We integrate packaging cells. For one customer's site we need a prototype vacuum suction gripper for a robot wrist. It must pick up a flat, creased carton blank and fold one overhanging flap. Today that takes a gripper and a separate folding station, and the customer wants proof that one tool can do both.

It will run in a guarded, dry indoor cell with some card dust. We expect to alter it during trials with hand tools. A fixed guide stands within the robot's reach. The controller must know when the folding motion is home and when it has ended. If the cell is stopped, the blank must not fall and the folding motion must lose its force.

The maker is a small automation builder with a general metal, wood and plastics workshop. Its suppliers cover cutting, casting, moulding, printing, welding, plating and catalogue components.

| Need | Target or limit |
|---|---|
| Quantity | 2 a year |
| Blank | 0.5 kg |
| Panel free for gripping | 170 mm back from the crease, 150 mm across |
| Flap resistance | up to 10 N, 90 mm from the crease |
| Fold | 90° from the blank |
| Fold time | 0.5 s at most |
| Robot flange to blank | 225 mm at most |
| Length, including the folding sweep | 330 mm at most |
| Width | 150 mm at most |
| Mass | 2.2 kg at most |
| Jammed flap | no damage at full air pressure |
| Trial life | 10,000 folds |
| Robot flange | ISO 9409-1-50-4-M6, 31.5 H7 recess, 6 mm dowel hole |
| Air | 6 mm tubes, set to 3 bar, 6 bar at most |
| Signals | 24 V DC, M8 four-pin plug |

# The design

**What the flap does to the grip**

Lifting 0.5 kg takes only 5 N. The flap is harder on the grip, because it levers the blank off the cups. I assume a vacuum of 0.2 bar on leaky card, so a 40 mm cup holds 1,257 mm² × 0.02 = 25 N.

Two cups side by side near the crease would tip about their rear rims. With the blade's tip 152 mm ahead of those rims, they let go at 50 × 20 / 152 = 6.6 N, which fails the 10 N flap. Four cups on a 94 mm square hold until 50 × 94 / 226 = 21 N at the tip, even if the rear cups' centres are taken as the pivot. Their lips cover 134 mm across and start 152 mm behind the hinge, so they fit the panel.

The cups are flat and ribbed. Vacuum draws the blank down onto the ribs, and the hinge lugs end 1.2 mm below it there.

**Turning the flap with air**

The flap needs 10 N × 0.09 m = 0.9 N m. A geared motor at the hinge could give that, but it needs a controller and its own torque limit at the outer end of the tool. Air is needed for the vacuum anyway, and its regulator caps the force in a jam. I choose a compact ISO 21287 cylinder, 32 bore and 75 stroke, pushing a blade on a 48 mm crank.

A level cylinder under the deck would need a rear pivot 123.5 mm above the base. Sloped at about 26°, it needs one only 32 mm up, on short lugs.

At 3 bar the piston pushes 804 mm² × 0.3 = 241 N. The lever is 38 mm at the start, 48 mm at most and 21 mm at the end, so the torque is 9.1, 11.6 and 5.1 N m. A 20 mm bore would end at 94 N × 0.021 m = 2.0 N m. That would also turn the flap by calculation; the larger bore adds reserve for friction in the blade's dry wooden bores.

**Where the fold stops**

The blade swings from −11° to 95°. Its working edge slopes 2°, so it ends 95 − 2 = 93° past the blank. An edge sloping 19° would end at 76°, and a square fold would need 109° of swing. There the rod's axis would pass 12 mm from the hinge's, and the nut behind the fork would strike the hinge sleeve.

The edge runs 10 mm from the hinge's axis, and the panel lies 11.2 mm above that axis. At the end the edge crosses the panel's plane (10 + 11.2 × sin 3°) / cos 3° = 10.6 mm behind the hinge. The robot therefore sets the crease 12 mm behind it, which leaves the panel 1.4 mm. Over the 82 mm up to the blade's tip, that gap costs 1°. Play in the bores, about 0.5 mm along the rod on its 21 mm lever, costs 1.3°, so the flap ends at about 90.7°.

The fork leaves 3 mm of free thread behind its nut, since a stroke may be up to 2 mm too long. It is set with the rod drawn right out, so that the nut stops 1.5 mm from the blade's hub. The piston's buffers end the stroke.

**A frame that can be altered**

Solid aluminium in the base's size would weigh about 0.6 kg, against 0.15 kg in birch plywood. Wooden boards can also be re-drilled and glued on site. Base and top plate are therefore 12 mm birch plywood. The lugs are 12 mm MDF, and the blade is 9 mm MDF. All are routed, and the lugs have glued tenons. The mortises and tenons have corner reliefs or round ends to suit a round cutter. Two pine posts, 40 × 20 × 141.5 mm, are sawn and drilled with the grain upright.

The cup plate is laser-cut 6061, 2 mm thick. It carries the cups and bridges from the top plate to the posts. A 1.5 mm sheet would see (2/1.5)² = 1.8 times the bending stress, and would yield in a jam at 6 bar.

**Metal at the wrist and the pivots**

Wrist screws through plywood would lose their clamp as the board creeps, and the cylinder would block the driver. A milled 6 mm aluminium plate therefore goes on the robot first. Four M6 bolts then come up from outside the wrist, through plate and base, into cross dowels in the posts. They clamp wood too, so thread locker keeps them from turning if they slacken.

The rear pivot and the blade's hinge each have a turned steel sleeve, 0.2 mm longer than the lugs span. The bolt clamps the sleeve, and the lugs stay unbent. The rear eye is milled, with a pressed composite bush. The blade turns directly on its sleeve and on the fork pin. At 3 bar the pin bears on it with 241 / (10 × 9) = 2.7 MPa.

The cup holders are turned from brass hexagon and tapped right through. They also serve as nuts for the vacuum fittings under the sheet.

**A jam at 6 bar**

The piston pushes 483 N, and the blade's tip presses with 483 × 48 / 94 = 247 N. I looked at four places, but not yet at the blade's hub, with about 5 mm of MDF behind its bore:

- **Post feet.** They share up to 99 N m, 36 from the cylinder and 63 from the tip, with the blade blocked about 45° up its swing. If each rear bolt works alone, 30 mm from the post's front edge, it pulls 50 / 0.030 = 1.7 kN. Whether the pine under the cross dowels bears that isn't shown.
- **Base.** Behind the wrist plate, the section through mortises and air-line hole sees (210 × 29 + 435 × 38) / (93 × 12² / 6) = 10 MPa. I estimate about 22 MPa at the mortises' reliefs, which is about the strength of MDF.
- **Top plate.** I estimate 20 MPa beside the hinge lugs' mortises, against the same 22 MPa for MDF.
- **Cup plate.** I estimate that it begins to yield at a post screw from 276 N at the tip, a margin of only 1.1.

All these loads halve at 3 bar. To stand 6 bar, base and top plate are birch plywood, face grain lengthwise, which bears about 40 MPa in bending but costs more than MDF. Their margins are 40 / 22 = 1.8 and 40 / 20 = 2.0.

**Air, vacuum and signals**

A remote vacuum pump would have to empty a long hose at each pick. A plug-in ejector beside the near rear cup works from the air supply. One line of 6 mm tube joins all four cups. It is simple, but one leaking cup weakens the others.

Three bulkhead fittings in the base take the robot's lines from below. Both cylinder lines have flow controls that throttle in both directions, so a first stroke after venting is slow too. They have slack for the rocking cylinder. Two reed switches report the stroke's ends through an M8 socket.

The valves stand in the robot's cabinet. On a stop, one vents the cylinder and another, normally open, keeps the ejector fed.

**Building and servicing it**

1. Glue lugs and posts into and onto the base, then fit the bulkhead fittings and the socket.
2. Fit the eye, port fittings, nut and fork to the cylinder, and hang it in the rear lugs.
3. Build the deck with its vacuum line, and screw it to the posts.
4. Hang the blade, pin and set the fork, screw in the cups, and plug in the last tubes.
5. Set the tool on the wrist plate's dowels, and fit the four post bolts from below.

The cups unscrew from the blank's side. The four post bolts release the tool and leave the plate on the robot.

**Check against the brief**

- **Quantity, 2 a year:** met; no piece that we make needs a mould or die.
- **Blank, 0.5 kg:** met by calculation, with 100 N of hold at 0.2 bar; the vacuum on the real card is to be tested.
- **Gripping panel:** met, 152 − 12 = 140 of 170 mm back from the crease, and 134 of 150 mm across.
- **Flap, 10 N:** met by calculation, with 5.1 N m at the weakest point of the swing against 0.9 N m, and cups that hold to about 20 N once the blank's weight is taken off.
- **Fold, 90°:** not shown; about 90.7° with the play taken off and the crease 12 mm behind the hinge, but an error of 0.3 mm in the fork's setting would use up the rest. That error, the crease's position and the frame's give have to be worked out, or the edge sloped less.
- **Fold time:** to be tested; 75 mm at 200 mm/s takes 0.38 s.
- **Flange to blank:** met, 203.5 of 225 mm to the free lips.
- **Length and width:** met, about 299 of 330 mm with the blade's sweep, and 134 of 150 mm.
- **Mass:** met by estimate, 1.75 kg, with perhaps 0.2 kg more in fasteners and fittings, against 2.2 kg; to be weighed.
- **Jam at 6 bar:** to be tested. By estimate the base has a margin of 1.8 and the top plate 2.0, but the cup plate has only 1.1 and the blade's hub isn't worked out, so trials run at 3 bar. Before release, the cup plate must go to 2.5 mm, for a margin of about 1.7, and hub and post feet must be worked out.
- **10,000 folds:** to be tested. The blade's plain MDF bores will wear first, and need bushes if they don't last.
- **Flange, air and signal connections:** met, with four M6 screws on a 50 mm circle, a 31.48 mm spigot, a 6 mm dowel, three 6 mm tubes and a four-pin M8 socket.
- **Home and end signals:** met, by the two reed switches.
- **Changes with hand tools:** met for the wooden pieces.
- **Behaviour on a stop:** to be tested with the cabinet's valves.
- **Dry cell:** met as long as it stays dry; the boards are bare and would swell.
- **Card dust:** open; the cups draw it into the ejector's 1.2 mm throat, so the vacuum line needs a filter, which isn't in the model yet.
- **Fixed guide:** clearance isn't shown; we must ask the customer where it stands.

design.py (build123d, millimetres) builds the pieces and their assembly, and ends with product, the parts list, where each made piece names the folder of its shop programs. Its other words: bodies: what moves as one, the first standing still; joins: how the copies of a body hold; joints: a tree, each at 0 in the pose drawn; flexible: thin and springy; stops: copies that meet at the end of a range; loops: pins that close a linkage; cables: drawn only; order: each copy with the way it comes from, and how far; show: about six seconds of the product at work; stands: false if it is held, hung or bolted down; mounted: what a wall, door or bench holds; hosted: borne by the machine named in part_of; part_of: the larger machine; in_place: wound, tied or threaded where it sits; yearly: how many are made in a year; spec: the ratings, loads, sizes and flows of such a product; drives: what moves each axis; tools: tool points with their payload. Part 1 of 2:

FILE: design.py
"""Prototype suction gripper: four cups hold a carton blank, and an air cylinder swings a blade that folds its flap."""

import math

from build123d import *


# Boards and their joints
BOARD = 12  # birch plywood for base and top plate, MDF for the lugs
JOINT_PLAY = 0.2  # a mortise over its tenon, for glue
TENON_H = 11.5  # ends just short of the far face
TENON_LEAD = 1
RELIEF_R = 2.2  # lets square corners seat in routed ones

# Wrist plate, for an ISO 9409-1-50-4-M6 robot flange. It goes on the robot first, and backs the base under both posts
WRIST_X = 92.5
WRIST_T, WRIST_R = 6, 35
WRIST_EAR, WRIST_BLEND = 8, 9  # round the post bolts, and where the ears meet the disc
WRIST_PCD = 50
WRIST_SCREW = (6, 14)  # 9 N m, on aluminium only
M6_CLEAR = 6.6
WRIST_SPIGOT, WRIST_SPIGOT_H, WRIST_LEAD = 31.48, 5, 0.5  # h7, in the flange's 31.5 H7
DOWEL = (6, 16)  # one clocks the plate on the flange, and both locate the base
DOWEL_SEAT, DOWEL_OUT = 5.98, 4
NEAR_DOWEL_Y = -38
FLANGE_Z = WRIST_SCREW[1] - WRIST_T  # the screws go this far into the robot's flange

# Base
BASE_L = 138
WIDTH = 132
BASE_CORNER = 1
BASE_Z = FLANGE_Z + WRIST_T
BASE_TOP = BASE_Z + BOARD
HEAD_ROOM = (12, 7)  # across and deep, over each wrist screw
DOWEL_HOLE = 6.05

# Posts, flush with the base's front corners
POST_W = 40
POST_T = 20
POST_H = 141.5
POST_X = BASE_L - POST_W / 2
POST_Y = (WIDTH - POST_T) / 2
POST_SCREW_PITCH = 22
POST_BOLT = (6, 60)  # countersunk, through wrist plate and base into a cross dowel; 3 N m, with thread locker
POST_BOLT_PITCH, POST_BOLT_HEAD, POST_BOLT_SINK = 20, 13.44, 13.7
POST_BOLT_HOLE, POST_BOLT_DEPTH = 7, 46
CROSS_DOWEL = (10, 14)  # glued in, flush with the post's inner face
CROSS_DOWEL_Z, CROSS_DOWEL_HOLE, CROSS_DOWEL_DEPTH, CROSS_DOWEL_SLOT = 34, 10.2, 14.5, 1.5
POST_BOLT_IN = (POST_T - CROSS_DOWEL[1]) / 2  # from the post's middle
FOOT_SCREW = (4, 40)  # draws the glue joint shut, and holds it while the gripper is off its plate
FOOT_CLEAR, FOOT_SINK = 4.5, 8.5
FOOT_PILOT, FOOT_PILOT_DEPTH = 2.5, 30
HEAD_SCREW = (6, 40)  # pan head, down through the cup plate
HEAD_CLEAR = 6.6
HEAD_PILOT, HEAD_PILOT_DEPTH = 4, 40

# Cup plate
SHEET_T = 2
SHEET_REAR = 46
SHEET_L = 140
SHEET_CORNER = 3
SHEET_NOTCH = (9, 16)  # long and wide: rod and blade pass the front edge
SHEET_Z = BASE_TOP + POST_H
DECK_Z = SHEET_Z + SHEET_T
CUP_X = 114  # middle of the square of cups
CUP_PITCH = 94
CUP_HOLE = 10  # passes G1/8

# Top plate
TOP_REAR = 59
TOP_L = 153
TOP_W = 68
TOP_FRONT = TOP_REAR + TOP_L
TOP_Z = DECK_Z + BOARD
TOP_FRONT_R, TOP_REAR_R = 4, 2
SLOT_W = 14
SLOT_L = 55  # rear end
SLOT_R = 3
FORK_ROOM = (10.5, 24)  # long and wide: the fork rises into the slot's mouth
TOP_SCREW = (4, 12)  # pan head, up through the cup plate
TOP_SCREW_X, TOP_SCREW_GRID = 123, (50, 44, 3, 2)
TOP_CLEAR = 4.5
TOP_PILOT, TOP_PILOT_DEPTH = 2.8, 10.5

# Blade hinge and its lugs; lug sizes run from the hinge
HINGE_LUG_FOOT = 16
HINGE_X, HINGE_Z = 199, TOP_Z + HINGE_LUG_FOOT
HINGE_SCREW = (8, 50)  # 5 N m, on the sleeve
SLEEVE_PLAY, SLEEVE_LEAD = 0.2, (0.8, 0.2)  # each pivot's sleeve is this much longer than its lugs span, so the nut never bends them
HINGE_SLEEVE = (8.2, 9.97, SLOT_W + 2 * BOARD + SLEEVE_PLAY)  # covers the screw's thread; lugs and blade bear on it
HINGE_HOLE = 10.1
HINGE_LUG_L = 29
HINGE_LUG_TOP = 10
HINGE_LUG_R = 12
HINGE_LUG_FRONT = TOP_FRONT - HINGE_X
HINGE_LUG_Y = (SLOT_W + BOARD) / 2
HINGE_TENON_X, HINGE_TENON_L = -5.5, 16
HINGE_TENON_T = 5  # flush with the lug's outer face, so the top plate runs on unbroken beside the slot
HINGE_TENON_Y = HINGE_LUG_Y + (BOARD - HINGE_TENON_T) / 2
HINGE_MORTISE_L = 20.2  # over its round ends, which locate the tenon by its corners
LUG_ROOM_CORNER, LUG_ROOM_SLOPE = (5, -6), 25  # room for the fork's neck in each lug's inner face
LUG_ROOM_DEPTH = (FORK_ROOM[1] - SLOT_W) / 2
ROUTED_R = 2.5
THRUST_WASHER = (10.3, 18, 2)  # leaves the blade 0.5 on each side

# Blade; sizes run from the hinge
BLADE_T = 9  # stock MDF that runs free in the fork at any thickness within its tolerance
BLADE_BACK = 11
BLADE_HEEL, BLADE_CHIN = 66.5, 29  # under the hinge, at the back edge and at the tip
BLADE_CREST = HINGE_LUG_TOP
BLADE_SLOPE = 2  # degrees that the working edge falls toward the tip; it passes the hinge's axis as closely as the crest
BLADE_REACH = 96  # to the blunt tip
BLADE_TIP_R, BLADE_CHIN_R, BLADE_CREST_R, BLADE_HEEL_R = 2, 8, 1.5, 10
BLADE_HOLLOW = (18.5, 11)  # behind the pin and beside the rod's axis: fork and nut lie in the blade's back at full stroke
BLADE_HOLE = 10.3  # it turns directly on the sleeve and on the fork pin
CRANK = 48  # the fork pin lies straight under the hinge

# Rear pivot and its lugs; lug sizes run from the pivot
REAR_LUG_FOOT = 32
REAR_LUG_GAP = 16
REAR_LUG_Y = (REAR_LUG_GAP + BOARD) / 2
PIVOT_X, PIVOT_Z = 10, BASE_TOP + REAR_LUG_FOOT
PIVOT_BOLT = (10, 55)  # 8 N m, on the sleeve
PIVOT_SLEEVE = (10.2, 11.97, REAR_LUG_GAP + 2 * BOARD + SLEEVE_PLAY)  # covers the bolt's thread; lugs and bush bear on it
PIVOT_HOLE = 12.1
REAR_LUG_L = 56
REAR_LUG_R = 11.5
REAR_LUG_SHOULDER = 15  # degrees above level, where the round top runs into the flank
REAR_LUG_FLANK_R = 48
REAR_LUG_TOE = 3
REAR_LUG_CORNER = 2
REAR_TENON_X, REAR_TENON_L = 16, 34

# Rear eye; its flange has the ISO 21287 hole square of the 32 bore
EYE_REACH = 28
EYE_FLANGE, EYE_FLANGE_T, EYE_FLANGE_R = 44, 5, 5.5
EYE_WAIST, EYE_WAIST_R = 28, 10  # across the hollows in its sides
EYE_W, EYE_R = 15, 11
EYE_BORE = 14  # H7, for the bush
EYE_BUSH = (12.03, EYE_BORE + 0.04, EYE_W)  # sold oversize
EYE_LEAD = 0.5
EYE_PILOT, EYE_PILOT_H = 8.9, 1.5  # centres it in the rear cover
EYE_SCREW = (6, 12)  # fitted with thread locker
EYE_CLEAR = 6.6

# Compact cylinder; sizes run from its rear face
BORE = 32
STROKE = 75
CYL_SIDE, CYL_CORNER = 48, 4
CYL_L = 44 + STROKE  # ISO 21287
COVER_L = 16
CYL_HOLES = 32.5
CYL_PORT = 8  # from each end face
CYL_SEAT = 9
GROOVE_NECK, GROOVE_W, GROOVE_LIP, GROOVE_DEPTH = 8, 9, 1, 5
SLEEVE_D, SLEEVE_L, SLEEVE_SHANK, SLEEVE_SHANK_L = 9, 12, 5, 14
ROD_D, ROD_OUT = 12, 7
ROD_THREAD, ROD_PITCH, ROD_THREAD_L = 10, 1.25, 19
COVER_RING, COVER_GROOVE = (33, 1), (1.4, 0.75)  # the cylinder's inside
BUFFER, BUFFER_OUT = (24, 31, 2), 0.5
ROD_BUSH = (12.05, 14, 8)
ROD_SEAL = (11, 19, 3.5)
ROD_SEAL_Z, ROD_SEAL_ROOM = 1.5, 5
PISTON_REAR = COVER_L + BUFFER_OUT
PISTON_L = CYL_L - 2 * PISTON_REAR - STROKE
PISTON_LAND = 1.5
PISTON_SEAL, PISTON_GROOVE = (26, 3.5), 3.9
MAGNET = (24, 31, 3)
MAGNET_Z = PISTON_L - PISTON_LAND - MAGNET[2]
SWITCH_L = 22  # in the far groove
SWITCH_Z = [PISTON_REAR + MAGNET_Z + MAGNET[2] / 2 + travel for travel in (0, STROKE)]

# Fork DIN 71752 G 10 x 20 and its folding spring pin; sizes run from the pin
FORK_PIN = 10
FORK_SIDE = 20
FORK_GAP = 10.3
FORK_THROAT, FORK_TIP, FORK_REACH = 20, 12, 40
FORK_NECK, FORK_NECK_L = 18, 15
CLIP_T, CLIP_W, CLIP_BAND, CLIP_EYE = 0.8, 18, 9, 8
CLIP_REACH, CLIP_NOTCH, CLIP_WAIST = 35, 4, 10  # a notch on each edge parts the strip from its jaws
JAM_NUT_H = 5
FORK_SETTING = 3  # free thread behind the nut: the fork screws in this far, for the frame's errors and a stroke that is up to 2 long (ISO 21287)

# Cups and holders
G18, G18_PITCH, G18_L = 9.73, 0.907, 7.5  # G1/8, ISO 228
SEAL_WASHER = (10, 13.5, 1)  # DIN 7603, under each cup
HOLDER_AF = 14
HOLDER_HEX_H = 15
HOLDER_H = 23
HOLDER_NECK = 13.8
HOLDER_LEAD = 0.3
HOLDER_BEVEL = 30  # degrees, on the hexagon's corners
CUP_D, CUP_H = 40, 18
CUP_NECK = 19
CUP_FLOOR = 13.3
CUP_RIBS, CUP_RIB_TOP = 6, 15.2  # vacuum draws the blank down onto them
COLLAR_D, COLLAR_H = 21, 4
CUP_SEAT_Z = DECK_Z + HOLDER_H + SEAL_WASHER[2]

# Push-in fittings and tubes
TUBE, TUBE_BORE = 6, 4
TUBE_GRIP = 14  # how far a tube goes in, from the ring's face
RING_H = 2.5
FITTING_AF, FITTING_HEX_H = 13, 5
FITTING_D = 12.4
STRAIGHT_H = 22
SWIVEL_H = 20
LEG = 19  # from a fitting's middle to the ring's face
LEG_H = 13  # from its seat to the tube's axis
LINE_Z = SHEET_Z - LEG_H  # each fitting clamps the sheet to its holder, and thread sealant seals and locks it
SPLAY = 35  # the near rear tee aims this far forward of straight across
SIDE_AIM = 15  # the far tees aim this far inward, past the post
CROSS_KNEES, CROSS_BEND = (37, 32), 22  # from the near and the far cup
SIDE_BEND = 80
EJECTOR_D, EJECTOR_L, SILENCER_L = 14, 17, 17.5
SILENCER_THREAD = (7, 1, 10)  # size, pitch and length
EJECTOR_PORT_Z, EJECTOR_PORT_DIP = 8, 30  # along it, and degrees under level
NOZZLE, THROAT, DIFFUSER = 0.7, 1.2, 3  # in line, from the air port to the silencer
SUCTION_Z, SUCTION_GAP = 12, 1.5  # between nozzle and throat
BYPASS, BYPASS_PITCH = 2.5, 8  # two ways from the stem past the nozzle
THROTTLE_D, THROTTLE_H = 15, 23
THROTTLE_LEG, THROTTLE_LEG_H = 24, 11.5
THROTTLE_THREAD_L = 6

# The rear port has a plain elbow, since no driver would reach a needle there; its flow control stands on the base
PORT_ELBOW_TUBE = TUBE  # tube outside diameter
PORT_ELBOW_D = G18  # thread diameter, major
PORT_ELBOW_PITCH = G18_PITCH  # thread pitch
PORT_ELBOW_LT = 6  # thread length
PORT_ELBOW_HEX = 13  # width across flats
PORT_ELBOW_HEX_H = 5  # height of the hexagon
PORT_ELBOW_BODY = 12.8  # body diameter
PORT_ELBOW_AXIS_H = 14  # height of the tube's axis over the seat
PORT_ELBOW_REACH = 21  # from the thread's axis to the collar's end
PORT_ELBOW_COLLAR = 2.5  # height of the release collar over the body
PORT_ELBOW_INSERT = 17  # depth that the tube goes in, from the collar's end
PORT_ELBOW_ORIFICE = 4.2  # narrowest bore
PORT_ELBOW_AIM = 90  # degrees forward of straight across

# The robot's lines plug in from under the base, in a row behind the far post
LINES_Y = 50
SOCKET_X, REAR_LINE_X, EJECTOR_LINE_X, FRONT_LINE_X = 15, 39, 62, 85
REAR_LINE_AIM = -30  # of the flow control on its bulkhead
BULKHEAD_THREAD = (14, 1, 20)  # size, pitch and length
BULKHEAD_AF, BULKHEAD_HEX_H, BULKHEAD_H, BULKHEAD_NUT_H = 17, 4, 10, 2.5
BULKHEAD_HOLE = 14.3
SOCKET_HOLE, SOCKET_WELL, SOCKET_PANEL = 10.2, 20, 3

# Panel socket M8, A-coded, for the two switches; sizes run from its flange's seat
SOCKET_MATE, SOCKET_THREAD = 8, 10
SOCKET_FACE, SOCKET_TAIL, SOCKET_CUP = 8, 7, 3
SOCKET_FLANGE, SOCKET_FLANGE_T = 13, 2
SOCKET_CORE, SOCKET_DEEP, SOCKET_KEY = 5.4, 7, 0.9
SOCKET_PINS, SOCKET_PIN, SOCKET_PIN_R = 4, 1, 1.75
SOCKET_NUT_AF, SOCKET_NUT_Z, SOCKET_NUT_T = 12, 2, 2.5

# The linkage
PIN_Z = HINGE_Z - CRANK
TILT = math.degrees(math.atan2(PIN_Z - PIVOT_Z, HINGE_X - PIVOT_X))
LINK = math.hypot(HINGE_X - PIVOT_X, PIN_Z - PIVOT_Z)
SPAN = math.hypot(HINGE_X - PIVOT_X, HINGE_Z - PIVOT_Z)


def hinge_angle(length):
    """The angle at the hinge between rear pivot and fork pin, when these are so far apart."""
    return math.degrees(math.acos((SPAN**2 + CRANK**2 - length**2) / (2 * SPAN * CRANK)))


DRAWN_OUT = LINK - (EYE_REACH + CYL_L + ROD_OUT + FORK_SETTING + JAM_NUT_H + FORK_REACH)
TRAVEL = [-DRAWN_OUT, STROKE - DRAWN_OUT]
# -11 to 95: the working edge ends 93 degrees past the blank, with the rod's nut 1.5 from the blade's hub
SWING = [hinge_angle(LINK + travel) - hinge_angle(LINK) for travel in TRAVEL]
LAST_LEAN = math.degrees(math.acos(((LINK + TRAVEL[1]) ** 2 + CRANK**2 - SPAN**2) / (2 * (LINK + TRAVEL[1]) * CRANK)))  # between rod and crank, at full stroke

UP = (Align.CENTER, Align.CENTER, Align.MIN)
DOWN = (Align.CENTER, Align.CENTER, Align.MAX)


def grid(x, x_pitch, y_pitch, x_count=2, y_count=2):
    """Points of a pattern that is centred on x and on the gripper's middle plane."""
    return [(x + (i - (x_count - 1) / 2) * x_pitch, (j - (y_count - 1) / 2) * y_pitch) for i in range(x_count) for j in range(y_count)]


def heading(degrees):
    return Vector(math.cos(math.radians(degrees)), math.sin(math.radians(degrees)), 0)


CUPS = grid(CUP_X, CUP_PITCH, CUP_PITCH)  # near rear, far rear, near front, far front
POST_SCREWS = grid(POST_X, POST_SCREW_PITCH, 2 * POST_Y)
TOP_SCREWS = grid(TOP_SCREW_X, *TOP_SCREW_GRID)
WRIST_HOLES = grid(WRIST_X, WRIST_PCD / math.sqrt(2), WRIST_PCD / math.sqrt(2))
DOWELS = [(WRIST_X, WRIST_PCD / 2), (POST_X, NEAR_DOWEL_Y)]
POST_FEET = grid(POST_X, 0, 2 * POST_Y, 1)
POST_BOLTS = grid(POST_X, POST_BOLT_PITCH, 2 * (POST_Y - POST_BOLT_IN))
BULKHEADS = [(x, LINES_Y) for x in (REAR_LINE_X, EJECTOR_LINE_X, FRONT_LINE_X)]
CYL_CORNERS = grid(0, CYL_HOLES, CYL_HOLES)


# ---------------------------------------------------------------- made pieces


def mortise(length):
    """For a tenon as thick as the board; the reliefs lie under the lug's shoulders."""
    long, wide = length + JOINT_PLAY, BOARD + JOINT_PLAY
    with BuildSketch() as sketch:
        Rectangle(long, wide)
        with GridLocations(long, wide - 2 * RELIEF_R, 2, 2):
            Circle(RELIEF_R)
    return sketch.sketch


def tenon(length):
    """Hangs under y = 0, with a lead-in at its end and reliefs at its root."""
    with BuildSketch() as sketch:
        Rectangle(length, TENON_H, align=(Align.CENTER, Align.MAX))
        chamfer(sketch.vertices().group_by(Axis.Y)[0], TENON_LEAD)
        with Locations((-length / 2, -RELIEF_R), (length / 2, -RELIEF_R)):
            Circle(RELIEF_R, mode=Mode.SUBTRACT)
    return sketch.sketch


def make_wrist_plate():
    """The face that meets the robot's flange lies on z = 0."""
    ear_x, ear_y = POST_BOLTS[-1]
    with BuildPart() as plate:
        with BuildSketch() as outline:
            with Locations((POST_X, 0)):
                RectangleRounded(POST_BOLT_PITCH + 2 * WRIST_EAR, 2 * (ear_y + WRIST_EAR), WRIST_EAR)
            with Locations((WRIST_X, 0)):
                Circle(WRIST_R)
            fillet(outline.vertices().filter_by(lambda corner: WRIST_X < corner.X < ear_x and abs(corner.Y) < WRIST_R), WRIST_BLEND)
        extrude(amount=WRIST_T)
        with Locations((WRIST_X, 0)):
            Cylinder(WRIST_SPIGOT / 2, WRIST_SPIGOT_H, align=DOWN)
        chamfer(plate.faces().sort_by(Axis.Z)[0].edges(), WRIST_LEAD)
        with Locations(*WRIST_HOLES):
            Hole(M6_CLEAR / 2)
        with Locations(*DOWELS):
            Hole(DOWEL_SEAT / 2)
        with Locations(Plane.XY.rotated((180, 0, 0))), Locations(*POST_BOLTS):
            CounterSinkHole(M6_CLEAR / 2, POST_BOLT_SINK / 2, counter_sink_angle=90)
    return plate.part


def make_base():
    socket = mortise(REAR_TENON_L)
    with BuildPart() as base:
        with BuildSketch():
            RectangleRounded(BASE_L, WIDTH, BASE_CORNER, align=(Align.MIN, Align.CENTER))
            with Locations(*grid(PIVOT_X + REAR_TENON_X, 0, 2 * REAR_LUG_Y, 1)):
                add(socket, mode=Mode.SUBTRACT)
        extrude(amount=BOARD)
        with Locations(Plane.XY.rotated((180, 0, 0))), Locations(*POST_FEET):
            CounterSinkHole(FOOT_CLEAR / 2, FOOT_SINK / 2, counter_sink_angle=90)
        for points, d in ((POST_BOLTS, M6_CLEAR), (DOWELS, DOWEL_HOLE), (BULKHEADS, BULKHEAD_HOLE), ([(SOCKET_X, LINES_Y)], SOCKET_HOLE)):
            with Locations(*points):
                Hole(d / 2)
        with Locations(*WRIST_HOLES):
            Cylinder(HEAD_ROOM[0] / 2, HEAD_ROOM[1], align=UP, mode=Mode.SUBTRACT)
        with Locations((SOCKET_X, LINES_Y)):
            Cylinder(SOCKET_WELL / 2, BOARD - SOCKET_PANEL, align=UP, mode=Mode.SUBTRACT)
    return base.part


def make_post():
    """The grain runs along z, and the inner face looks toward +y."""
    with BuildPart() as post:
        Box(POST_W, POST_T, POST_H, align=UP)
        Cylinder(FOOT_PILOT / 2, FOOT_PILOT_DEPTH, align=UP, mode=Mode.SUBTRACT)
        with Locations((0, POST_BOLT_IN)), GridLocations(POST_BOLT_PITCH, 0, 2, 1):
            Cylinder(POST_BOLT_HOLE / 2, POST_BOLT_DEPTH, align=UP, mode=Mode.SUBTRACT)
        with Locations(Location((0, POST_T / 2, CROSS_DOWEL_Z), (-90, 0, 0))), GridLocations(POST_BOLT_PITCH, 0, 2, 1):
            Hole(CROSS_DOWEL_HOLE / 2, CROSS_DOWEL_DEPTH)
        with Locations((0, 0, POST_H)), GridLocations(POST_SCREW_PITCH, 0, 2, 1):
            Cylinder(HEAD_PILOT / 2, HEAD_PILOT_DEPTH, align=DOWN, mode=Mode.SUBTRACT)
    return post.part


def make_cup_plate():
    with BuildPart() as plate:
        with BuildSketch():
            with Locations((SHEET_REAR + SHEET_L / 2, 0)):
                RectangleRounded(SHEET_L, WIDTH, SHEET_CORNER)
            with Locations((SHEET_REAR + SHEET_L, 0)):
                RectangleRounded(2 * SHEET_NOTCH[0], SHEET_NOTCH[1], SHEET_CORNER, mode=Mode.SUBTRACT)
            for points, d in ((CUPS, CUP_HOLE), (POST_SCREWS, HEAD_CLEAR), (TOP_SCREWS, TOP_CLEAR)):
                with Locations(*points):
                    Circle(d / 2, mode=Mode.SUBTRACT)
        extrude(amount=SHEET_T)
    return plate.part


def make_top_plate():
    with BuildPart() as plate:
        with BuildSketch() as outline:
            with Locations((TOP_REAR + TOP_L / 2, 0)):
                Rectangle(TOP_L, TOP_W)
            fillet(outline.vertices().group_by(Axis.X)[-1], TOP_FRONT_R)
            fillet(outline.vertices().group_by(Axis.X)[0], TOP_REAR_R)
            with Locations((TOP_FRONT, 0)):  # slot for the blade, and its mouth for the fork
                RectangleRounded(2 * SLOT_L, SLOT_W, SLOT_R, mode=Mode.SUBTRACT)
                RectangleRounded(2 * FORK_ROOM[0], FORK_ROOM[1], ROUTED_R, mode=Mode.SUBTRACT)
            with Locations(*grid(HINGE_X + HINGE_TENON_X, 0, 2 * HINGE_TENON_Y, 1)):  # mortises for the lugs' tenons
                SlotOverall(HINGE_MORTISE_L, HINGE_TENON_T + JOINT_PLAY, mode=Mode.SUBTRACT)
        extrude(amount=BOARD)
        with Locations(*TOP_SCREWS):
            Cylinder(TOP_PILOT / 2, TOP_PILOT_DEPTH, align=UP, mode=Mode.SUBTRACT)
    return plate.part


def lug_room():
    """Runs out past the lug's front and foot."""
    (rear, top), front, foot = LUG_ROOM_CORNER, HINGE_LUG_FRONT + 2 * ROUTED_R, -HINGE_LUG_FOOT - 2 * ROUTED_R
    with BuildSketch() as sketch:
        Polygon((rear, top), (rear, foot), (front, foot), (front, top + (front - rear) * math.tan(math.radians(LUG_ROOM_SLOPE))), align=None)
        fillet(sketch.vertices(), ROUTED_R)
    return sketch.sketch


def make_hinge_lug():
    """The near one. It lies flat about its hole, like the rear lug and the blade, with its inner face down."""
    tongue, room = tenon(HINGE_TENON_L), lug_room()
    with BuildPart() as lug:
        with BuildSketch() as outline:
            with Locations((HINGE_LUG_FRONT, HINGE_LUG_TOP)):
                Rectangle(HINGE_LUG_L, HINGE_LUG_TOP + HINGE_LUG_FOOT, align=(Align.MAX, Align.MAX))
            fillet(outline.vertices().group_by(Axis.Y)[-1], HINGE_LUG_R)
        extrude(amount=BOARD / 2, both=True)
        with BuildSketch(Plane.XY.offset(BOARD / 2)):
            with Locations((HINGE_TENON_X, -HINGE_LUG_FOOT)):
                add(tongue)
        extrude(amount=HINGE_TENON_T, dir=(0, 0, -1))
        Hole(HINGE_HOLE / 2)
        with BuildSketch(Plane.XY.offset(-BOARD / 2)):
            add(room)
        extrude(amount=LUG_ROOM_DEPTH, dir=(0, 0, 1), mode=Mode.SUBTRACT)
    return lug.part


def make_far_hinge_lug():
    near = make_hinge_lug()
    with BuildPart() as lug:
        add(near)
        mirror(about=Plane.XY, mode=Mode.REPLACE)
    return lug.part


def make_rear_lug():
    tongue = tenon(REAR_TENON_L)
    back, toe, foot = -PIVOT_X, REAR_LUG_L - PIVOT_X, -REAR_LUG_FOOT
    shoulder = heading(REAR_LUG_SHOULDER) * REAR_LUG_R
    with BuildPart() as lug:
        with BuildSketch() as outline:
            with BuildLine():
                Polyline((0, REAR_LUG_R), (back, REAR_LUG_R), (back, foot), (toe, foot), (toe, foot + REAR_LUG_TOE))
                RadiusArc((toe, foot + REAR_LUG_TOE), shoulder, REAR_LUG_FLANK_R)
                RadiusArc(shoulder, (0, REAR_LUG_R), -REAR_LUG_R)
            make_face()
            fillet(outline.vertices().group_by(Axis.X)[0].sort_by(Axis.Y)[-1], REAR_LUG_CORNER)
            with Locations((REAR_TENON_X, foot)):
                add(tongue)
        extrude(amount=BOARD / 2, both=True, dir=(0, 0, 1))
        Hole(PIVOT_HOLE / 2)
    return lug.part


def blade_edge(x):
    """Height of the blade's working edge over the hinge."""
    slope = math.radians(BLADE_SLOPE)
    return BLADE_CREST / math.cos(slope) - x * math.tan(slope)


def make_blade():
    heel, chin = (-BLADE_BACK, -BLADE_HEEL), (BLADE_REACH, -BLADE_CHIN)
    tip, top = [(x, blade_edge(x)) for x in (BLADE_REACH, -BLADE_BACK)]
    behind, beside = BLADE_HOLLOW
    with BuildPart() as blade:
        with BuildSketch() as outline:
            Polygon(heel, chin, tip, top, align=None)
            with Locations(Rot(0, 0, -SWING[0]) * Pos(0, BLADE_CREST)):  # crest
                Rectangle(BLADE_REACH, BLADE_CREST, align=(Align.CENTER, Align.MIN), mode=Mode.SUBTRACT)
            for corner, radius in ((heel, BLADE_HEEL_R), (tip, BLADE_TIP_R), (chin, BLADE_CHIN_R), ((-BLADE_BACK, BLADE_CREST), BLADE_CREST_R)):
                fillet(outline.vertices().sort_by_distance(Vector(corner))[0], radius)
            with Locations(Pos(0, -CRANK) * Rot(0, 0, LAST_LEAN) * Pos(beside, behind)):
                RectangleRounded(CRANK, CRANK, ROUTED_R, align=(Align.MAX, Align.MIN), mode=Mode.SUBTRACT)
        extrude(amount=BLADE_T / 2, both=True)
        with Locations((0, 0), (0, -CRANK)):
            Hole(BLADE_HOLE / 2)
    return blade.part


def sleeve(bore, outside, length):
    """Stands on z = 0, with a lead-in at its top."""
    (lead, taper), r = SLEEVE_LEAD, outside / 2
    with BuildPart() as part:
        with BuildSketch(Plane.XZ):
            Polygon((bore / 2, 0), (r, 0), (r, length - lead), (r - taper, length), (bore / 2, length), align=None)
        revolve(axis=Axis.Z)
    return part.part


def make_hinge_sleeve():
    return sleeve(*HINGE_SLEEVE)


def make_pivot_sleeve():
    return sleeve(*PIVOT_SLEEVE)


def make_cup_holder():
    """Tapped G1/8 right through: the cup above, the fitting below."""
    corner, neck, bore = HOLDER_AF / math.sqrt(3), HOLDER_NECK / 2, G18 / 2
    bevel = (corner - neck) * math.tan(math.radians(HOLDER_BEVEL))
    with BuildPart() as holder:
        with BuildSketch():
            RegularPolygon(corner, 6)
        extrude(amount=HOLDER_H)
        with BuildSketch(Plane.XZ):
            Polygon((bore, 0), (corner + 1, 0), (corner + 1, HOLDER_HEX_H - bevel), (corner, HOLDER_HEX_H - bevel), (neck, HOLDER_HEX_H),
                    (neck, HOLDER_H - HOLDER_LEAD), (neck - HOLDER_LEAD, HOLDER_H), (bore, HOLDER_H), align=None)
        revolve(axis=Axis.Z, mode=Mode.INTERSECT)
    return holder.part


def make_rear_eye():
    """Its flange bears on z = 0, and the pivot runs along x."""
    with BuildPart() as eye:
        with BuildSketch():
            RectangleRounded(EYE_FLANGE, EYE_FLANGE, EYE_FLANGE_R)
            with GridLocations(EYE_WAIST + 2 * EYE_WAIST_R, 0, 2, 1):
                Circle(EYE_WAIST_R, mode=Mode.SUBTRACT)
            with Locations(*CYL_CORNERS):
                Circle(EYE_CLEAR / 2, mode=Mode.SUBTRACT)
        extrude(amount=-EYE_FLANGE_T)
        with BuildSketch(Plane.YZ):
            Rectangle(2 * EYE_R, EYE_REACH, align=(Align.CENTER, Align.MAX))
            with Locations((0, -EYE_REACH)):
                Circle(EYE_R)
        extrude(amount=EYE_W / 2, both=True)
        with Locations(Plane.YZ.offset(EYE_W / 2)), Locations((0, -EYE_REACH)):
            CounterSinkHole(EYE_BORE / 2, EYE_BORE / 2 + EYE_LEAD, counter_sink_angle=90)
        Cylinder(EYE_PILOT / 2, EYE_PILOT_H, align=UP)
        chamfer(eye.faces().sort_by(Axis.Z)[-1].edges(), EYE_LEAD)
    return eye.part


# ---------------------------------------------------------------- bought: fasteners


def make_ring(bore, outside, height):
    """Washers, bushes, buffers and seals; stands on z = 0."""
    with BuildPart() as ring:
        Cylinder(outside / 2, height, align=UP)
        Hole(bore / 2)
    return ring.part


def make_o_ring(bore, cord):
    with BuildPart() as ring:
        Torus((bore + cord) / 2, cord / 2)
    return ring.part


def make_hexagon(af, height):
    """A hexagon with both ends bevelled; stands on z = 0."""
    corner = af / math.sqrt(3)
    bevel = (corner - af / 2) * 0.6
    with BuildPart() as hexagon:
        with BuildSketch():
            RegularPolygon(corner, 6)
        extrude(amount=height)
        with BuildSketch(Plane.XZ):
            Polygon((0, 0), (af / 2 - 0.1, 0), (corner + 0.1, bevel), (corner + 0.1, height - bevel), (af / 2 - 0.1, height), (0, height), align=None)
        revolve(axis=Axis.Z, mode=Mode.INTERSECT)
    return hexagon.part


def make_socket_screw(d, length, head, key):
    """ISO 4762."""
    with BuildPart() as screw:
        Cylinder(head / 2, d, align=UP)
        fillet(screw.faces().sort_by(Axis.Z)[-1].edges(), d / 10)
        Cylinder(d / 2, length, align=DOWN)
        chamfer(screw.faces().sort_by(Axis.Z)[0].edges(), 0.6)
        with BuildSketch(Plane.XY.offset(d)):
            RegularPolygon(key / 2, 6, major_radius=False)
        extrude(amount=-0.55 * d, mode=Mode.SUBTRACT)
    return screw.part


def make_post_bolt():
    """ISO 10642."""
    (d, length), head, key = POST_BOLT, POST_BOLT_HEAD, 4
    with BuildPart() as bolt:
        with BuildSketch(Plane.XZ):
            Polygon((0, 0), (0, -length), (d / 2 - 0.6, -length), (d / 2, 0.6 - length), (d / 2, (d - head) / 2), (head / 2, 0), align=None)
        revolve(axis=Axis.Z)
        with BuildSketch():
            RegularPolygon(key / 2, 6, major_radius=False)
        extrude(amount=-0.6 * key, mode=Mode.SUBTRACT)
    return bolt.part


def make_cross_dowel():
    """Its slotted end lies on z = 0, and its thread runs along x."""
    d, length = CROSS_DOWEL
    with BuildPart() as barrel:
        Cylinder(d / 2, length, align=DOWN)
        chamfer(barrel.edges().filter_by(GeomType.CIRCLE), 0.5)
        with Locations(Location((0, 0, -length / 2), (0, 90, 0))):
            Hole(POST_BOLT[0] / 2)
        Box(2 * d, CROSS_DOWEL_SLOT, 2 * CROSS_DOWEL_SLOT, mode=Mode.SUBTRACT)
    return barrel.part


def make_dowel():
    """ISO 2338."""
    with BuildPart() as pin:
        Cylinder(DOWEL[0] / 2, DOWEL[1], align=UP)
        chamfer(pin.edges().filter_by(GeomType.CIRCLE), 0.6)
    return pin.part


def make_eye_screw():
    """ISO 7380."""
    d, length = EYE_SCREW
    head, height, key = 10.5, 3.3, 4
    with BuildPart() as screw:
        with BuildSketch(Plane.XZ):
            with BuildLine():
                Polyline((3, height), (0, height), (0, -length), (d / 2 - 0.6, -length), (d / 2, 0.6 - length), (d / 2, 0), (head / 2, 0), (head / 2, 0.7))
                RadiusArc((head / 2, 0.7), (3, height), -d)
            make_face()
        revolve(axis=Axis.Z)
        with BuildSketch(Plane.XY.offset(height)):
            RegularPolygon(key / 2, 6, major_radius=False)
        extrude(amount=-key / 2, mode=Mode.SUBTRACT)
    return screw.part


def make_pivot_bolt():
    """ISO 4017."""
    d, length = PIVOT_BOLT
    head = make_hexagon(16, 6.4)
    with BuildPart() as bolt:
        add(head)
        Cylinder(d / 2, length, align=DOWN)
        chamfer(bolt.faces().sort_by(Axis.Z)[0].edges(), 0.6)
    return bolt.part


def make_nut(d, af, height, crown=0):
    """ISO 4035; with a crown, ISO 7040."""
    hexagon = make_hexagon(af, height)
    with BuildPart() as nut:
        add(hexagon)
        if crown:
            Cylinder(0.47 * af, height + crown, align=UP)
            fillet(nut.faces().sort_by(Axis.Z)[-1].edges(), crown / 2)
        Hole(d / 2)
    return nut.part


def make_pan_screw(d, length, head, height):
    """Cuts its own thread; cross recess."""
    with BuildPart() as screw:
        with BuildSketch(Plane.XZ):
            with BuildLine():
                Polyline((0, height), (0, -length), (0.1 * d, -length), (d / 2, 0.8 * d - length), (d / 2, 0), (head / 2, 0), (head / 2, 0.35 * height))
                RadiusArc((head / 2, 0.35 * height), (0.25 * head, 0.95 * height), -0.4 * head)
                Line((0.25 * head, 0.95 * height), (0, height))
            make_face()
        revolve(axis=Axis.Z)
        for plane in (Plane.XZ, Plane.YZ):
            with BuildSketch(plane):
                Polygon((-0.27 * head, height), (-0.08 * head, 0.3 * height), (0.08 * head, 0.3 * height), (0.27 * head, height), align=None)
            extrude(amount=0.05 * head, both=True, mode=Mode.SUBTRACT)
    return screw.part


def make_foot_screw():
    d, length = FOOT_SCREW
    with BuildPart() as screw:
        with BuildSketch(Plane.XZ):
            Polygon((0, 0), (0, -length), (0.15, -length), (d / 2, 1.2 * d - length), (d / 2, -d / 2), (d, 0), align=None)
        revolve(axis=Axis.Z)
        Box(d, d / 5, d / 3, align=DOWN, mode=Mode.SUBTRACT)
        Box(d / 5, d, d / 3, align=DOWN, mode=Mode.SUBTRACT)
    return screw.part


# ---------------------------------------------------------------- bought: cylinder and fork


def cylinder_section(side):
    """With a sensor groove on the top and on each side; the ports face -y."""
    with BuildSketch() as section:
        RectangleRounded(side, side, CYL_CORNER)
        with PolarLocations(CYL_SIDE / 2, 3, angular_range=180, endpoint=True):
            Rectangle(2 * GROOVE_DEPTH, GROOVE_NECK, mode=Mode.SUBTRACT)
            with Locations((-GROOVE_LIP, 0)):
                Rectangle(GROOVE_DEPTH - GROOVE_LIP, GROOVE_W, align=(Align.MAX, Align.CENTER), mode=Mode.SUBTRACT)
    return section.sketch


def make_barrel():
    section = cylinder_section(CYL_SIDE - 0.4)
    with BuildPart() as barrel:
        extrude(section, amount=CYL_L - 2 * COVER_L)
        Hole(BORE / 2)
        for z, align in ((0, UP), (CYL_L - 2 * COVER_L, DOWN)):
            with Locations((0, 0, z)), Locations(*CYL_CORNERS):
                Cylinder(SLEEVE_SHANK / 2, SLEEVE_SHANK_L, align=align, mode=Mode.SUBTRACT)
    return barrel.part


def make_cover():
    """What both covers share. The end face lies on z = 0, and the barrel is toward +z."""
    section, ring, (width, depth) = cylinder_section(CYL_SIDE), sum(COVER_RING), COVER_GROOVE
    with BuildPart() as cover:
        extrude(section, amount=COVER_L)
        for bore, outside, deep in ((ring - width, ring + width, depth), (*BUFFER[:2], BUFFER[2] - BUFFER_OUT)):  # grooves for O-ring and buffer
            with BuildSketch(Plane.XY.offset(COVER_L)):
                Circle(outside / 2)
                Circle(bore / 2, mode=Mode.SUBTRACT)
            extrude(amount=-deep, mode=Mode.SUBTRACT)
        with Locations(*CYL_CORNERS):
            Cylinder(SLEEVE_D / 2 + 0.25, SLEEVE_L, align=UP, mode=Mode.SUBTRACT)
            Hole(SLEEVE_SHANK / 2 + 0.15)
        with Locations(Location((0, -CYL_SIDE / 2, CYL_PORT), (90, 0, 0))):  # port, and its way to the bore
            Hole(G18 / 2, G18_L)
            Hole(2, 14)
        with Locations((0, -10, CYL_PORT)):
            Cylinder(1.5, COVER_L, align=UP, mode=Mode.SUBTRACT)
    return cover.part


def make_rear_cover():
    blank = make_cover()
    with BuildPart() as cover:
        add(blank)
        Cylinder(CYL_SEAT / 2, 2, align=UP, mode=Mode.SUBTRACT)
    return cover.part


def make_front_cover():
    blank = make_cover()
    with BuildPart() as cover:
        add(blank)
        Hole(ROD_D / 2 + 0.3)
        with Locations((0, 0, ROD_SEAL_Z)):
            Cylinder(ROD_SEAL[1] / 2, ROD_SEAL_ROOM, align=UP, mode=Mode.SUBTRACT)
        with Locations((0, 0, COVER_L)):
            Cylinder(ROD_BUSH[1] / 2, ROD_BUSH[2], align=DOWN, mode=Mode.SUBTRACT)
    return cover.part


def make_sleeve_screw():
    """Holds a cover, and takes an M6 mounting screw in its head."""
    with BuildPart() as screw:
        Cylinder(SLEEVE_D / 2, SLEEVE_L, align=UP)
        chamfer(screw.faces().sort_by(Axis.Z)[0].edges(), 0.4)
        Cylinder(SLEEVE_SHANK / 2, SLEEVE_L + SLEEVE_SHANK_L, align=UP)
        Cylinder(EYE_SCREW[0] / 2, SLEEVE_L - 2, align=UP, mode=Mode.SUBTRACT)
    return screw.part


def make_piston():
    with BuildPart() as piston:
        Cylinder(BORE / 2 - 0.1, PISTON_L, align=UP)
        Hole(ROD_THREAD / 2)
        for z, bore, width in ((MAGNET_Z, MAGNET[0], MAGNET[2]), (PISTON_LAND, PISTON_SEAL[0], PISTON_GROOVE)):
            with BuildSketch(Plane.XY.offset(z)):
                Circle(BORE / 2)
                Circle(bore / 2, mode=Mode.SUBTRACT)
            extrude(amount=width, mode=Mode.SUBTRACT)
    return piston.part


def make_rod():
    """From the piston's rear face."""
    shoulder = CYL_L + ROD_OUT - PISTON_REAR
    with BuildPart() as rod:
        Cylinder(ROD_THREAD / 2, shoulder + ROD_THREAD_L, align=UP)
        chamfer(rod.faces().sort_by(Axis.Z)[-1].edges(), 0.7)
        with Locations((0, 0, PISTON_L)):
            Cylinder(ROD_D / 2, shoulder - PISTON_L, align=UP)
        with Locations((0, 0, shoulder)), GridLocations(ROD_THREAD + 2, 0, 2, 1):  # spanner flats
            Box(2, ROD_D, ROD_OUT - 1, align=DOWN, mode=Mode.SUBTRACT)
    return rod.part


def make_switch():
    """Fills the groove in the cylinder's +x side."""
    with BuildPart() as switch:
        with BuildSketch():
            with Locations((CYL_SIDE / 2 - GROOVE_DEPTH, 0)):
                Rectangle(GROOVE_DEPTH - GROOVE_LIP, GROOVE_W, align=(Align.MIN, Align.CENTER))
                Rectangle(GROOVE_DEPTH, GROOVE_NECK, align=(Align.MIN, Align.CENTER))
        extrude(amount=SWITCH_L / 2, both=True)
    return switch.part


def make_fork():
    """The pin runs along y, and the rod comes from -x."""
    corner, neck_end = FORK_SIDE * 0.71, FORK_NECK_L - FORK_REACH
    with BuildPart() as fork:
        with BuildSketch():
            with BuildLine():
                Polyline((FORK_TIP, 0), (-FORK_REACH, 0), (-FORK_REACH, FORK_NECK / 2), (neck_end, FORK_NECK / 2), (neck_end + 1.5, corner), (FORK_TIP - 3, corner))
                RadiusArc((FORK_TIP - 3, corner), (FORK_TIP, 0), 2 * FORK_SIDE)
            make_face()
        revolve(axis=Axis.X)
        Box(2 * FORK_REACH, FORK_SIDE, FORK_SIDE, mode=Mode.INTERSECT)
        Box(2 * FORK_THROAT, FORK_GAP, FORK_SIDE, mode=Mode.SUBTRACT)
        with Locations(Plane.XZ):
            Hole(FORK_PIN / 2 + 0.02)
        with Locations(Plane.YZ):
            Cylinder(ROD_THREAD / 2, FORK_REACH, align=DOWN, mode=Mode.SUBTRACT)
    return fork.part


def make_fork_pin():
    """Riveted into the clip by its rolled head, on the -y side."""
    head = FORK_SIDE / 2 + CLIP_T
    with BuildPart() as pin:
        with Locations(Plane.XZ):
            Cylinder(CLIP_EYE / 2, 2 * head)
        with Locations(Plane.XZ.offset(FORK_SIDE / 2)):
            Cylinder(FORK_PIN / 2, FORK_SIDE + 2, align=DOWN)
        chamfer(pin.faces().sort_by(Axis.Y)[-1].edges(), 1)
        with Locations(Plane.XZ.offset(head)):
            Cylinder(6.2, 1.4, align=UP)
        fillet(pin.faces().sort_by(Axis.Y)[0].edges(), 0.7)
        with BuildSketch(Plane.XZ.offset(head + 1.4)):
            Circle(4.8)
            Circle(2.2, mode=Mode.SUBTRACT)
        extrude(amount=-0.8, mode=Mode.SUBTRACT)
    return pin.part


def make_fork_clip():
    """A spring strip whose two jaws snap past the fork's neck."""
    back = -FORK_SIDE / 2
    inside = [(back, 0), (back, CLIP_WAIST / 2), (-5.5, 9.1), (0.6, 9.1), (3.4, 8.4), (6.3, 9.2)]
    outside = [(6.1, 10), (3.4, 9.2), (0.7, 9.9), (-5.8, 9.9), (back - CLIP_T, 5.3), (back - CLIP_T, 0)]
    with BuildPart() as clip:
        with BuildSketch(Plane.XZ.offset(-back)):
            Rectangle(CLIP_REACH, CLIP_WAIST, align=(Align.MAX, Align.CENTER))
            Rectangle(CLIP_REACH - CLIP_BAND - CLIP_NOTCH, CLIP_W, align=(Align.MAX, Align.CENTER))
            Circle(CLIP_W / 2)
            Circle(CLIP_EYE / 2, mode=Mode.SUBTRACT)
        extrude(amount=CLIP_T)
        with BuildSketch(Plane.YZ.offset(-CLIP_REACH)):
            Polygon(*inside, *outside, align=None)
            mirror(about=Plane.XZ)
        extrude(amount=CLIP_BAND, dir=(1, 0, 0))
    return clip.part


# ---------------------------------------------------------------- bought: cups, fittings, tubes


CUP_SPIGOT = [(3, CUP_FLOOR), (3, 11), (6, 9), (6, 8), (4.5, 8), (4.5, COLLAR_H)]  # the barb that keeps the cup on


def make_cup_insert():
    with BuildPart() as insert:
        with BuildSketch(Plane.XZ):
            Polygon((2, -G18_L), (2, CUP_FLOOR), *CUP_SPIGOT, (COLLAR_D / 2, COLLAR_H), (COLLAR_D / 2, 0.4), (COLLAR_D / 2 - 0.4, 0),
                    (G18 / 2, 0), (G18 / 2, 0.6 - G18_L), (G18 / 2 - 0.6, -G18_L), align=None)
        revolve(axis=Axis.Z)
        with BuildSketch(Plane.XY.offset(CUP_FLOOR)):  # socket for a 4 mm key
            RegularPolygon(2.05, 6, major_radius=False)
        extrude(amount=-5, mode=Mode.SUBTRACT)
    return insert.part


def make_cup():
    lip, neck, bead = CUP_D / 2, CUP_NECK / 2, COLLAR_D / 2 + 0.2
    with BuildPart() as cup:
        with BuildSketch(Plane.XZ):
            with BuildLine():
                Polyline(*CUP_SPIGOT, (bead, COLLAR_H), (bead, COLLAR_H + 1.2), (neck, COLLAR_H + 2.4), (neck, 11))
                RadiusArc((neck, 11), (neck + 1.2, 12.6), 2)
                Polyline((neck + 1.2, 12.6), (lip, CUP_H - 0.6), (lip, CUP_H), (lip - 0.6, CUP_H))
                RadiusArc((lip - 0.6, CUP_H), CUP_SPIGOT[0], CUP_D)
            make_face()
        revolve(axis=Axis.Z)
        with BuildSketch(Plane.XY.offset(CUP_FLOOR - 0.5)):  # ribs keep the card from being drawn in
            with PolarLocations(6.8, CUP_RIBS, start_angle=15):
                Trapezoid(3.4, 6.4, 80, rotation=90)
        extrude(amount=CUP_RIB_TOP - CUP_FLOOR + 0.5)
    return cup.part


def make_release_ring(outside=11):
    """Its outer face lies on z = 0."""
    with BuildPart() as ring:
        Cylinder(outside / 2, RING_H - 0.5, align=DOWN)
        fillet(ring.edges().filter_by(GeomType.CIRCLE), 0.6)
        Cylinder(TUBE / 2 + 1, RING_H + 4, align=DOWN)
        with Locations((0, 0, -RING_H - 3)):  # bead that keeps it in
            Cylinder(TUBE / 2 + 1.5, 1, align=DOWN)
        Hole(TUBE / 2 + 0.05)
    return ring.part


def cut_socket(mouth):
    """Room for a tube and its release ring, whose outer face lies at the mouth."""
    with Locations(mouth):
        Cylinder(TUBE / 2, TUBE_GRIP, align=DOWN, mode=Mode.SUBTRACT)
        Cylinder(TUBE / 2 + 1, RING_H + 4, align=DOWN, mode=Mode.SUBTRACT)
        with Locations((0, 0, -RING_H - 3)):
            Cylinder(TUBE / 2 + 1.5, 1, align=DOWN, mode=Mode.SUBTRACT)


def add_legs(mouths, leg=LEG):
    """Push-in legs that meet in one passage."""
    with Locations(*mouths), Locations((0, 0, -leg)):
        Cylinder(FITTING_D / 2, leg - RING_H, align=UP)
    with Locations(*mouths), Locations((0, 0, -leg - 1)):
        Cylinder(TUBE_BORE / 2, leg, align=UP, mode=Mode.SUBTRACT)
    for mouth in mouths:
        cut_socket(mouth)


def mouths(z, *ways, leg=LEG):
    return [Location(Plane(Vector(0, 0, z) + Vector(way) * leg, z_dir=way)) for way in ways]


STRAIGHT_MOUTH = Pos(0, 0, STRAIGHT_H)
CORNER_TEE_MOUTHS = mouths(LEG_H, (1, 0, 0), (0, 1, 0))
RUN_TEE_MOUTHS = mouths(LEG_H, (1, 0, 0), (0, 0, 1))
THROTTLE_MOUTHS = mouths(THROTTLE_LEG_H, (1, 0, 0), leg=THROTTLE_LEG)
PORT_MOUTHS = mouths(PORT_ELBOW_AXIS_H, (1, 0, 0), leg=PORT_ELBOW_REACH)
EJECTOR_MOUTH = mouths(EJECTOR_PORT_Z, (1, 0, 0))[0]
LOWER_MOUTH, UPPER_MOUTH = mouths(0, (0, 0, -1), leg=BULKHEAD_THREAD[2] + RING_H)[0], Pos(0, 0, BULKHEAD_H + RING_H)


def make_stud():
    """The threaded part of a fitting. It seats on z = 0, and its thread points to -z."""
    hexagon = make_hexagon(FITTING_AF, FITTING_HEX_H)
    with BuildPart() as stud:
        add(hexagon)
        Cylinder(G18 / 2, G18_L, align=DOWN)
        chamfer(stud.faces().sort_by(Axis.Z)[0].edges(), 0.6)
        Hole(TUBE_BORE / 2)
    return stud.part


def make_straight_fitting():
    stud = make_stud()
    with BuildPart() as fitting:
        add(stud)
        Cylinder(FITTING_D / 2, STRAIGHT_H - RING_H, align=UP)
        chamfer(fitting.faces().sort_by(Axis.Z)[-1].edges(), 0.4)
        Hole(TUBE_BORE / 2)
        cut_socket(STRAIGHT_MOUTH)
    return fitting.part


def make_swivel_body(legs):
    """The plastic part of a tee, on its stud."""
    with BuildPart() as body:
        with Locations((0, 0, FITTING_HEX_H)):
            Cylinder(FITTING_AF / 2, SWIVEL_H - FITTING_HEX_H, align=UP)
        fillet(body.faces().sort_by(Axis.Z)[-1].edges(), 2)
        add_legs(legs)
        Cylinder(TUBE_BORE / 2 + 0.2, LEG_H + 2.4, align=UP, mode=Mode.SUBTRACT)
    return body.part


def bulkhead(hexagon_h):
    """Seats on z = 0, and takes a tube at the end of its thread."""
    (d, _, length), hexagon = BULKHEAD_THREAD, make_hexagon(BULKHEAD_AF, hexagon_h)
    with BuildPart() as body:
        add(hexagon)
        Cylinder(d / 2, length, align=DOWN)
        chamfer(body.faces().sort_by(Axis.Z)[0].edges(), 0.6)
        Cylinder(FITTING_D / 2, BULKHEAD_H, align=UP)
        Hole(TUBE_BORE / 2)
        cut_socket(LOWER_MOUTH)
    return body.part


def make_bulkhead_union():
    blank = bulkhead(BULKHEAD_HEX_H)
    with BuildPart() as body:
        add(blank)
        cut_socket(UPPER_MOUTH)
    return body.part


def make_bulkhead_connector():
    """Tapped G1/8 on top."""
    blank = bulkhead(BULKHEAD_H)
    with BuildPart() as body:
        add(blank)
        with Locations((0, 0, BULKHEAD_H)):
            Hole(G18 / 2, G18_L)
    return body.part

def make_throttle_bolt():
    """Hollow, with a round head; the needle's slot lies in its key socket."""
    with BuildPart() as bolt:
        Cylinder(G18 / 2, THROTTLE_THREAD_L, align=DOWN)
        Cylinder(FITTING_AF / 2, 2, align=UP)
        Cylinder(4, THROTTLE_H, align=UP)
        with Locations((0, 0, THROTTLE_H)):
            Cylinder(THROTTLE_D / 2 - 0.3, FITTING_HEX_H, align=DOWN)
        fillet(bolt.faces().sort_by(Axis.Z)[-1].edges(), 1)
        with BuildSketch(Plane.XY.offset(THROTTLE_H)):
            RegularPolygon(3, 6, major_radius=False)
        extrude(amount=-3, mode=Mode.SUBTRACT)
        with Locations((0, 0, THROTTLE_H)):
            Box(4, 1, 4, align=DOWN, mode=Mode.SUBTRACT)
        with Locations((0, 0, THROTTLE_LEG_H + 2)):
            Cylinder(TUBE_BORE / 2, THROTTLE_H, align=DOWN, mode=Mode.SUBTRACT)
        with Locations(*THROTTLE_MOUTHS):
            Hole(1.5, THROTTLE_LEG)
    return bolt.part


def make_throttle_banjo():
    with BuildPart() as banjo:
        with Locations((0, 0, 2)):
            Cylinder(THROTTLE_D / 2, THROTTLE_H - FITTING_HEX_H - 2, align=UP)
        add_legs(THROTTLE_MOUTHS, THROTTLE_LEG)
        Hole(4)
    return banjo.part


def make_port_elbow_stud():
    with BuildPart() as stud:
        with BuildSketch():
            RegularPolygon(PORT_ELBOW_HEX / 2, 6, major_radius=False)
        extrude(amount=PORT_ELBOW_HEX_H)
        Cylinder(PORT_ELBOW_D / 2, PORT_ELBOW_LT, align=(Align.CENTER, Align.CENTER, Align.MAX))
        chamfer(stud.faces().sort_by(Axis.Z)[0].edges(), PORT_ELBOW_PITCH * 0.6)
        Cylinder(PORT_ELBOW_ORIFICE / 2 + 1, PORT_ELBOW_HEX_H + 4, align=(Align.CENTER, Align.CENTER, Align.MIN))  # the body swivels on this
        Cylinder(PORT_ELBOW_ORIFICE / 2, 80, mode=Mode.SUBTRACT)
    return stud.part


def make_port_elbow_body():
    up, out = (Align.CENTER, Align.CENTER, Align.MIN), (0, 90, 0)
    with BuildPart() as body:
        with Locations((0, 0, PORT_ELBOW_HEX_H + 0.1)):
            Cylinder(PORT_ELBOW_BODY / 2, PORT_ELBOW_AXIS_H - PORT_ELBOW_HEX_H - 0.1, align=up)
        with Locations(Location((0, 0, PORT_ELBOW_AXIS_H), out)):
            Cylinder(PORT_ELBOW_BODY / 2, PORT_ELBOW_REACH - PORT_ELBOW_COLLAR, align=up)
            Sphere(PORT_ELBOW_BODY / 2)
        chamfer(body.faces().sort_by(Axis.X)[-1].edges(), 0.6)
        with Locations((0, 0, PORT_ELBOW_HEX_H)):
            Cylinder(PORT_ELBOW_ORIFICE / 2 + 1.05, 4.1, align=up, mode=Mode.SUBTRACT)
            Cylinder(PORT_ELBOW_ORIFICE / 2, PORT_ELBOW_AXIS_H - PORT_ELBOW_HEX_H, align=up, mode=Mode.SUBTRACT)
        with Locations(Location((0, 0, PORT_ELBOW_AXIS_H), out)):
            Cylinder(PORT_ELBOW_ORIFICE / 2, PORT_ELBOW_REACH, align=up, mode=Mode.SUBTRACT)
        with Locations(Location((PORT_ELBOW_REACH - PORT_ELBOW_INSERT, 0, PORT_ELBOW_AXIS_H), out)):
            Cylinder(PORT_ELBOW_TUBE / 2 + 0.1, PORT_ELBOW_INSERT, align=up, mode=Mode.SUBTRACT)  # the tube stops here
        with Locations(Location((PORT_ELBOW_REACH - PORT_ELBOW_COLLAR - 6, 0, PORT_ELBOW_AXIS_H), out)):
            Cylinder(PORT_ELBOW_TUBE / 2 + 1, 6, align=up, mode=Mode.SUBTRACT)  # room for the collar's sleeve
    return body.part


def make_port_elbow_collar():
    up, out, x = (Align.CENTER, Align.CENTER, Align.MIN), (0, 90, 0), PORT_ELBOW_REACH - PORT_ELBOW_COLLAR
    with BuildPart() as collar:
        with Locations(Location((x - 4.5, 0, PORT_ELBOW_AXIS_H), out)):
            Cylinder(PORT_ELBOW_TUBE / 2 + 0.95, 4.5 + PORT_ELBOW_COLLAR, align=up)
        with Locations(Location((x + 1.1, 0, PORT_ELBOW_AXIS_H), out)):
            Cylinder(PORT_ELBOW_TUBE / 2 + 2, PORT_ELBOW_COLLAR - 1.1, align=up)
        chamfer(collar.faces().sort_by(Axis.X)[-1].edges(), 0.3)
        with Locations(Location((x, 0, PORT_ELBOW_AXIS_H), out)):
            Cylinder(PORT_ELBOW_TUBE / 2 + 0.1, 20, mode=Mode.SUBTRACT)
    return collar.part


def make_ejector():
    """The jet runs along +z, from the nozzle across the suction gap into throat and diffuser. The stem, along -z, plugs into the vacuum line."""
    spigot, _, spigot_l = SILENCER_THREAD
    with BuildPart() as ejector:
        with Locations((0, 0, 0.5)):
            Cylinder(EJECTOR_D / 2, EJECTOR_L - 0.5, align=UP)
            Cylinder(TUBE / 2, TUBE_GRIP + 0.5, align=DOWN)
        Cylinder(spigot / 2, EJECTOR_L + spigot_l, align=UP)
        with Locations(EJECTOR_MOUTH), Locations((0, 0, -RING_H)):
            Cylinder(FITTING_D / 2, LEG - RING_H, align=DOWN)
        cut_socket(EJECTOR_MOUTH)
        with Locations(EJECTOR_MOUTH):  # air way to the nozzle
            Hole(BYPASS / 2, LEG + BYPASS / 2)
        with Locations((0, 0, EJECTOR_PORT_Z)):
            Cylinder(NOZZLE / 2, SUCTION_Z - EJECTOR_PORT_Z, align=UP, mode=Mode.SUBTRACT)
        with Locations((0, 0, SUCTION_Z)):
            Cylinder((BYPASS_PITCH + BYPASS) / 2 + 0.25, SUCTION_GAP, align=UP, mode=Mode.SUBTRACT)
            Cylinder(THROAT / 2, EJECTOR_L - SUCTION_Z, align=UP, mode=Mode.SUBTRACT)
        with Locations((0, 0, EJECTOR_L)):
            Cone(THROAT / 2, DIFFUSER / 2, spigot_l, align=UP, mode=Mode.SUBTRACT)
        with Locations((0, 0, 2)):  # vacuum ways
            Cylinder(TUBE_BORE / 2, 2 * TUBE_GRIP, align=DOWN, mode=Mode.SUBTRACT)
            Box(BYPASS, BYPASS_PITCH, BYPASS, align=UP, mode=Mode.SUBTRACT)
            with GridLocations(0, BYPASS_PITCH, 1, 2):
                Cylinder(BYPASS / 2, SUCTION_Z - 2, align=UP, mode=Mode.SUBTRACT)
    return ejector.part


def make_silencer():
    spigot, _, spigot_l = SILENCER_THREAD
    with BuildPart() as silencer:
        Cylinder(EJECTOR_D / 2, SILENCER_L, align=UP)
        fillet(silencer.faces().sort_by(Axis.Z)[-1].edges(), 1.5)
        Cylinder(spigot / 2, spigot_l + 1, align=UP, mode=Mode.SUBTRACT)
        Hole(DIFFUSER)
    return silencer.part


def make_socket_shell():
    """The robot's plug comes from +z."""
    with BuildPart() as shell:
        with Locations((0, 0, -SOCKET_TAIL)):
            Cylinder(SOCKET_THREAD / 2, SOCKET_TAIL + SOCKET_FACE, align=UP)
        Cylinder(SOCKET_FLANGE / 2, SOCKET_FLANGE_T, align=DOWN)
        chamfer(shell.faces().sort_by(Axis.Z)[-1].edges(), 0.4)
        Hole(SOCKET_MATE / 2)
    return shell.part


def make_socket_insert():
    with BuildPart() as insert:
        with Locations((0, 0, -SOCKET_TAIL)):
            Cylinder(SOCKET_MATE / 2 - 0.03, SOCKET_TAIL + SOCKET_FACE - SOCKET_DEEP, align=UP)
            Cylinder(SOCKET_CORE / 2, SOCKET_TAIL + SOCKET_FACE - 0.5, align=UP)
        with Locations((0, SOCKET_CORE / 2, SOCKET_FACE)):  # keyway
            Box(SOCKET_KEY, 0.7, SOCKET_DEEP, align=DOWN, mode=Mode.SUBTRACT)
        with PolarLocations(SOCKET_PIN_R, SOCKET_PINS, start_angle=45):
            Hole(SOCKET_PIN / 2 + 0.23)
    return insert.part


def make_socket_contacts():
    with BuildPart() as contacts:
        with Locations((0, 0, -SOCKET_TAIL - SOCKET_CUP)), PolarLocations(SOCKET_PIN_R, SOCKET_PINS, start_angle=45):
            Cylinder(SOCKET_PIN / 2 + 0.2, SOCKET_CUP + SOCKET_TAIL + SOCKET_FACE - 0.8, align=UP)
        for z, depth, align in ((SOCKET_FACE - 0.8, SOCKET_DEEP, DOWN), (-SOCKET_TAIL - SOCKET_CUP, SOCKET_CUP - 0.8, UP)):  # for the plug's pins, and for the solder
            with Locations((0, 0, z)), PolarLocations(SOCKET_PIN_R, SOCKET_PINS, start_angle=45):
                Cylinder(SOCKET_PIN / 2 + 0.02, depth, align=align, mode=Mode.SUBTRACT)
    return contacts.part


def make_socket_nut():
    with BuildPart() as nut:
        with BuildSketch(Plane.XY.offset(SOCKET_NUT_Z)):
            RegularPolygon(SOCKET_NUT_AF / 2, 6, major_radius=False)
            Circle(SOCKET_THREAD / 2 + 0.04, mode=Mode.SUBTRACT)
        extrude(amount=SOCKET_NUT_T)
    return nut.part


def make_tube(path):
    with BuildPart() as tube:
        with BuildSketch(Plane(path @ 0, z_dir=path % 0)):
            Circle(TUBE / 2)
            Circle(TUBE_BORE / 2, mode=Mode.SUBTRACT)
        sweep(path=path)
    return tube.part


# One vacuum line runs from the ejector through the near rear, far rear and far front tees to the near front cup
TUBE_END = LEG - TUBE_GRIP
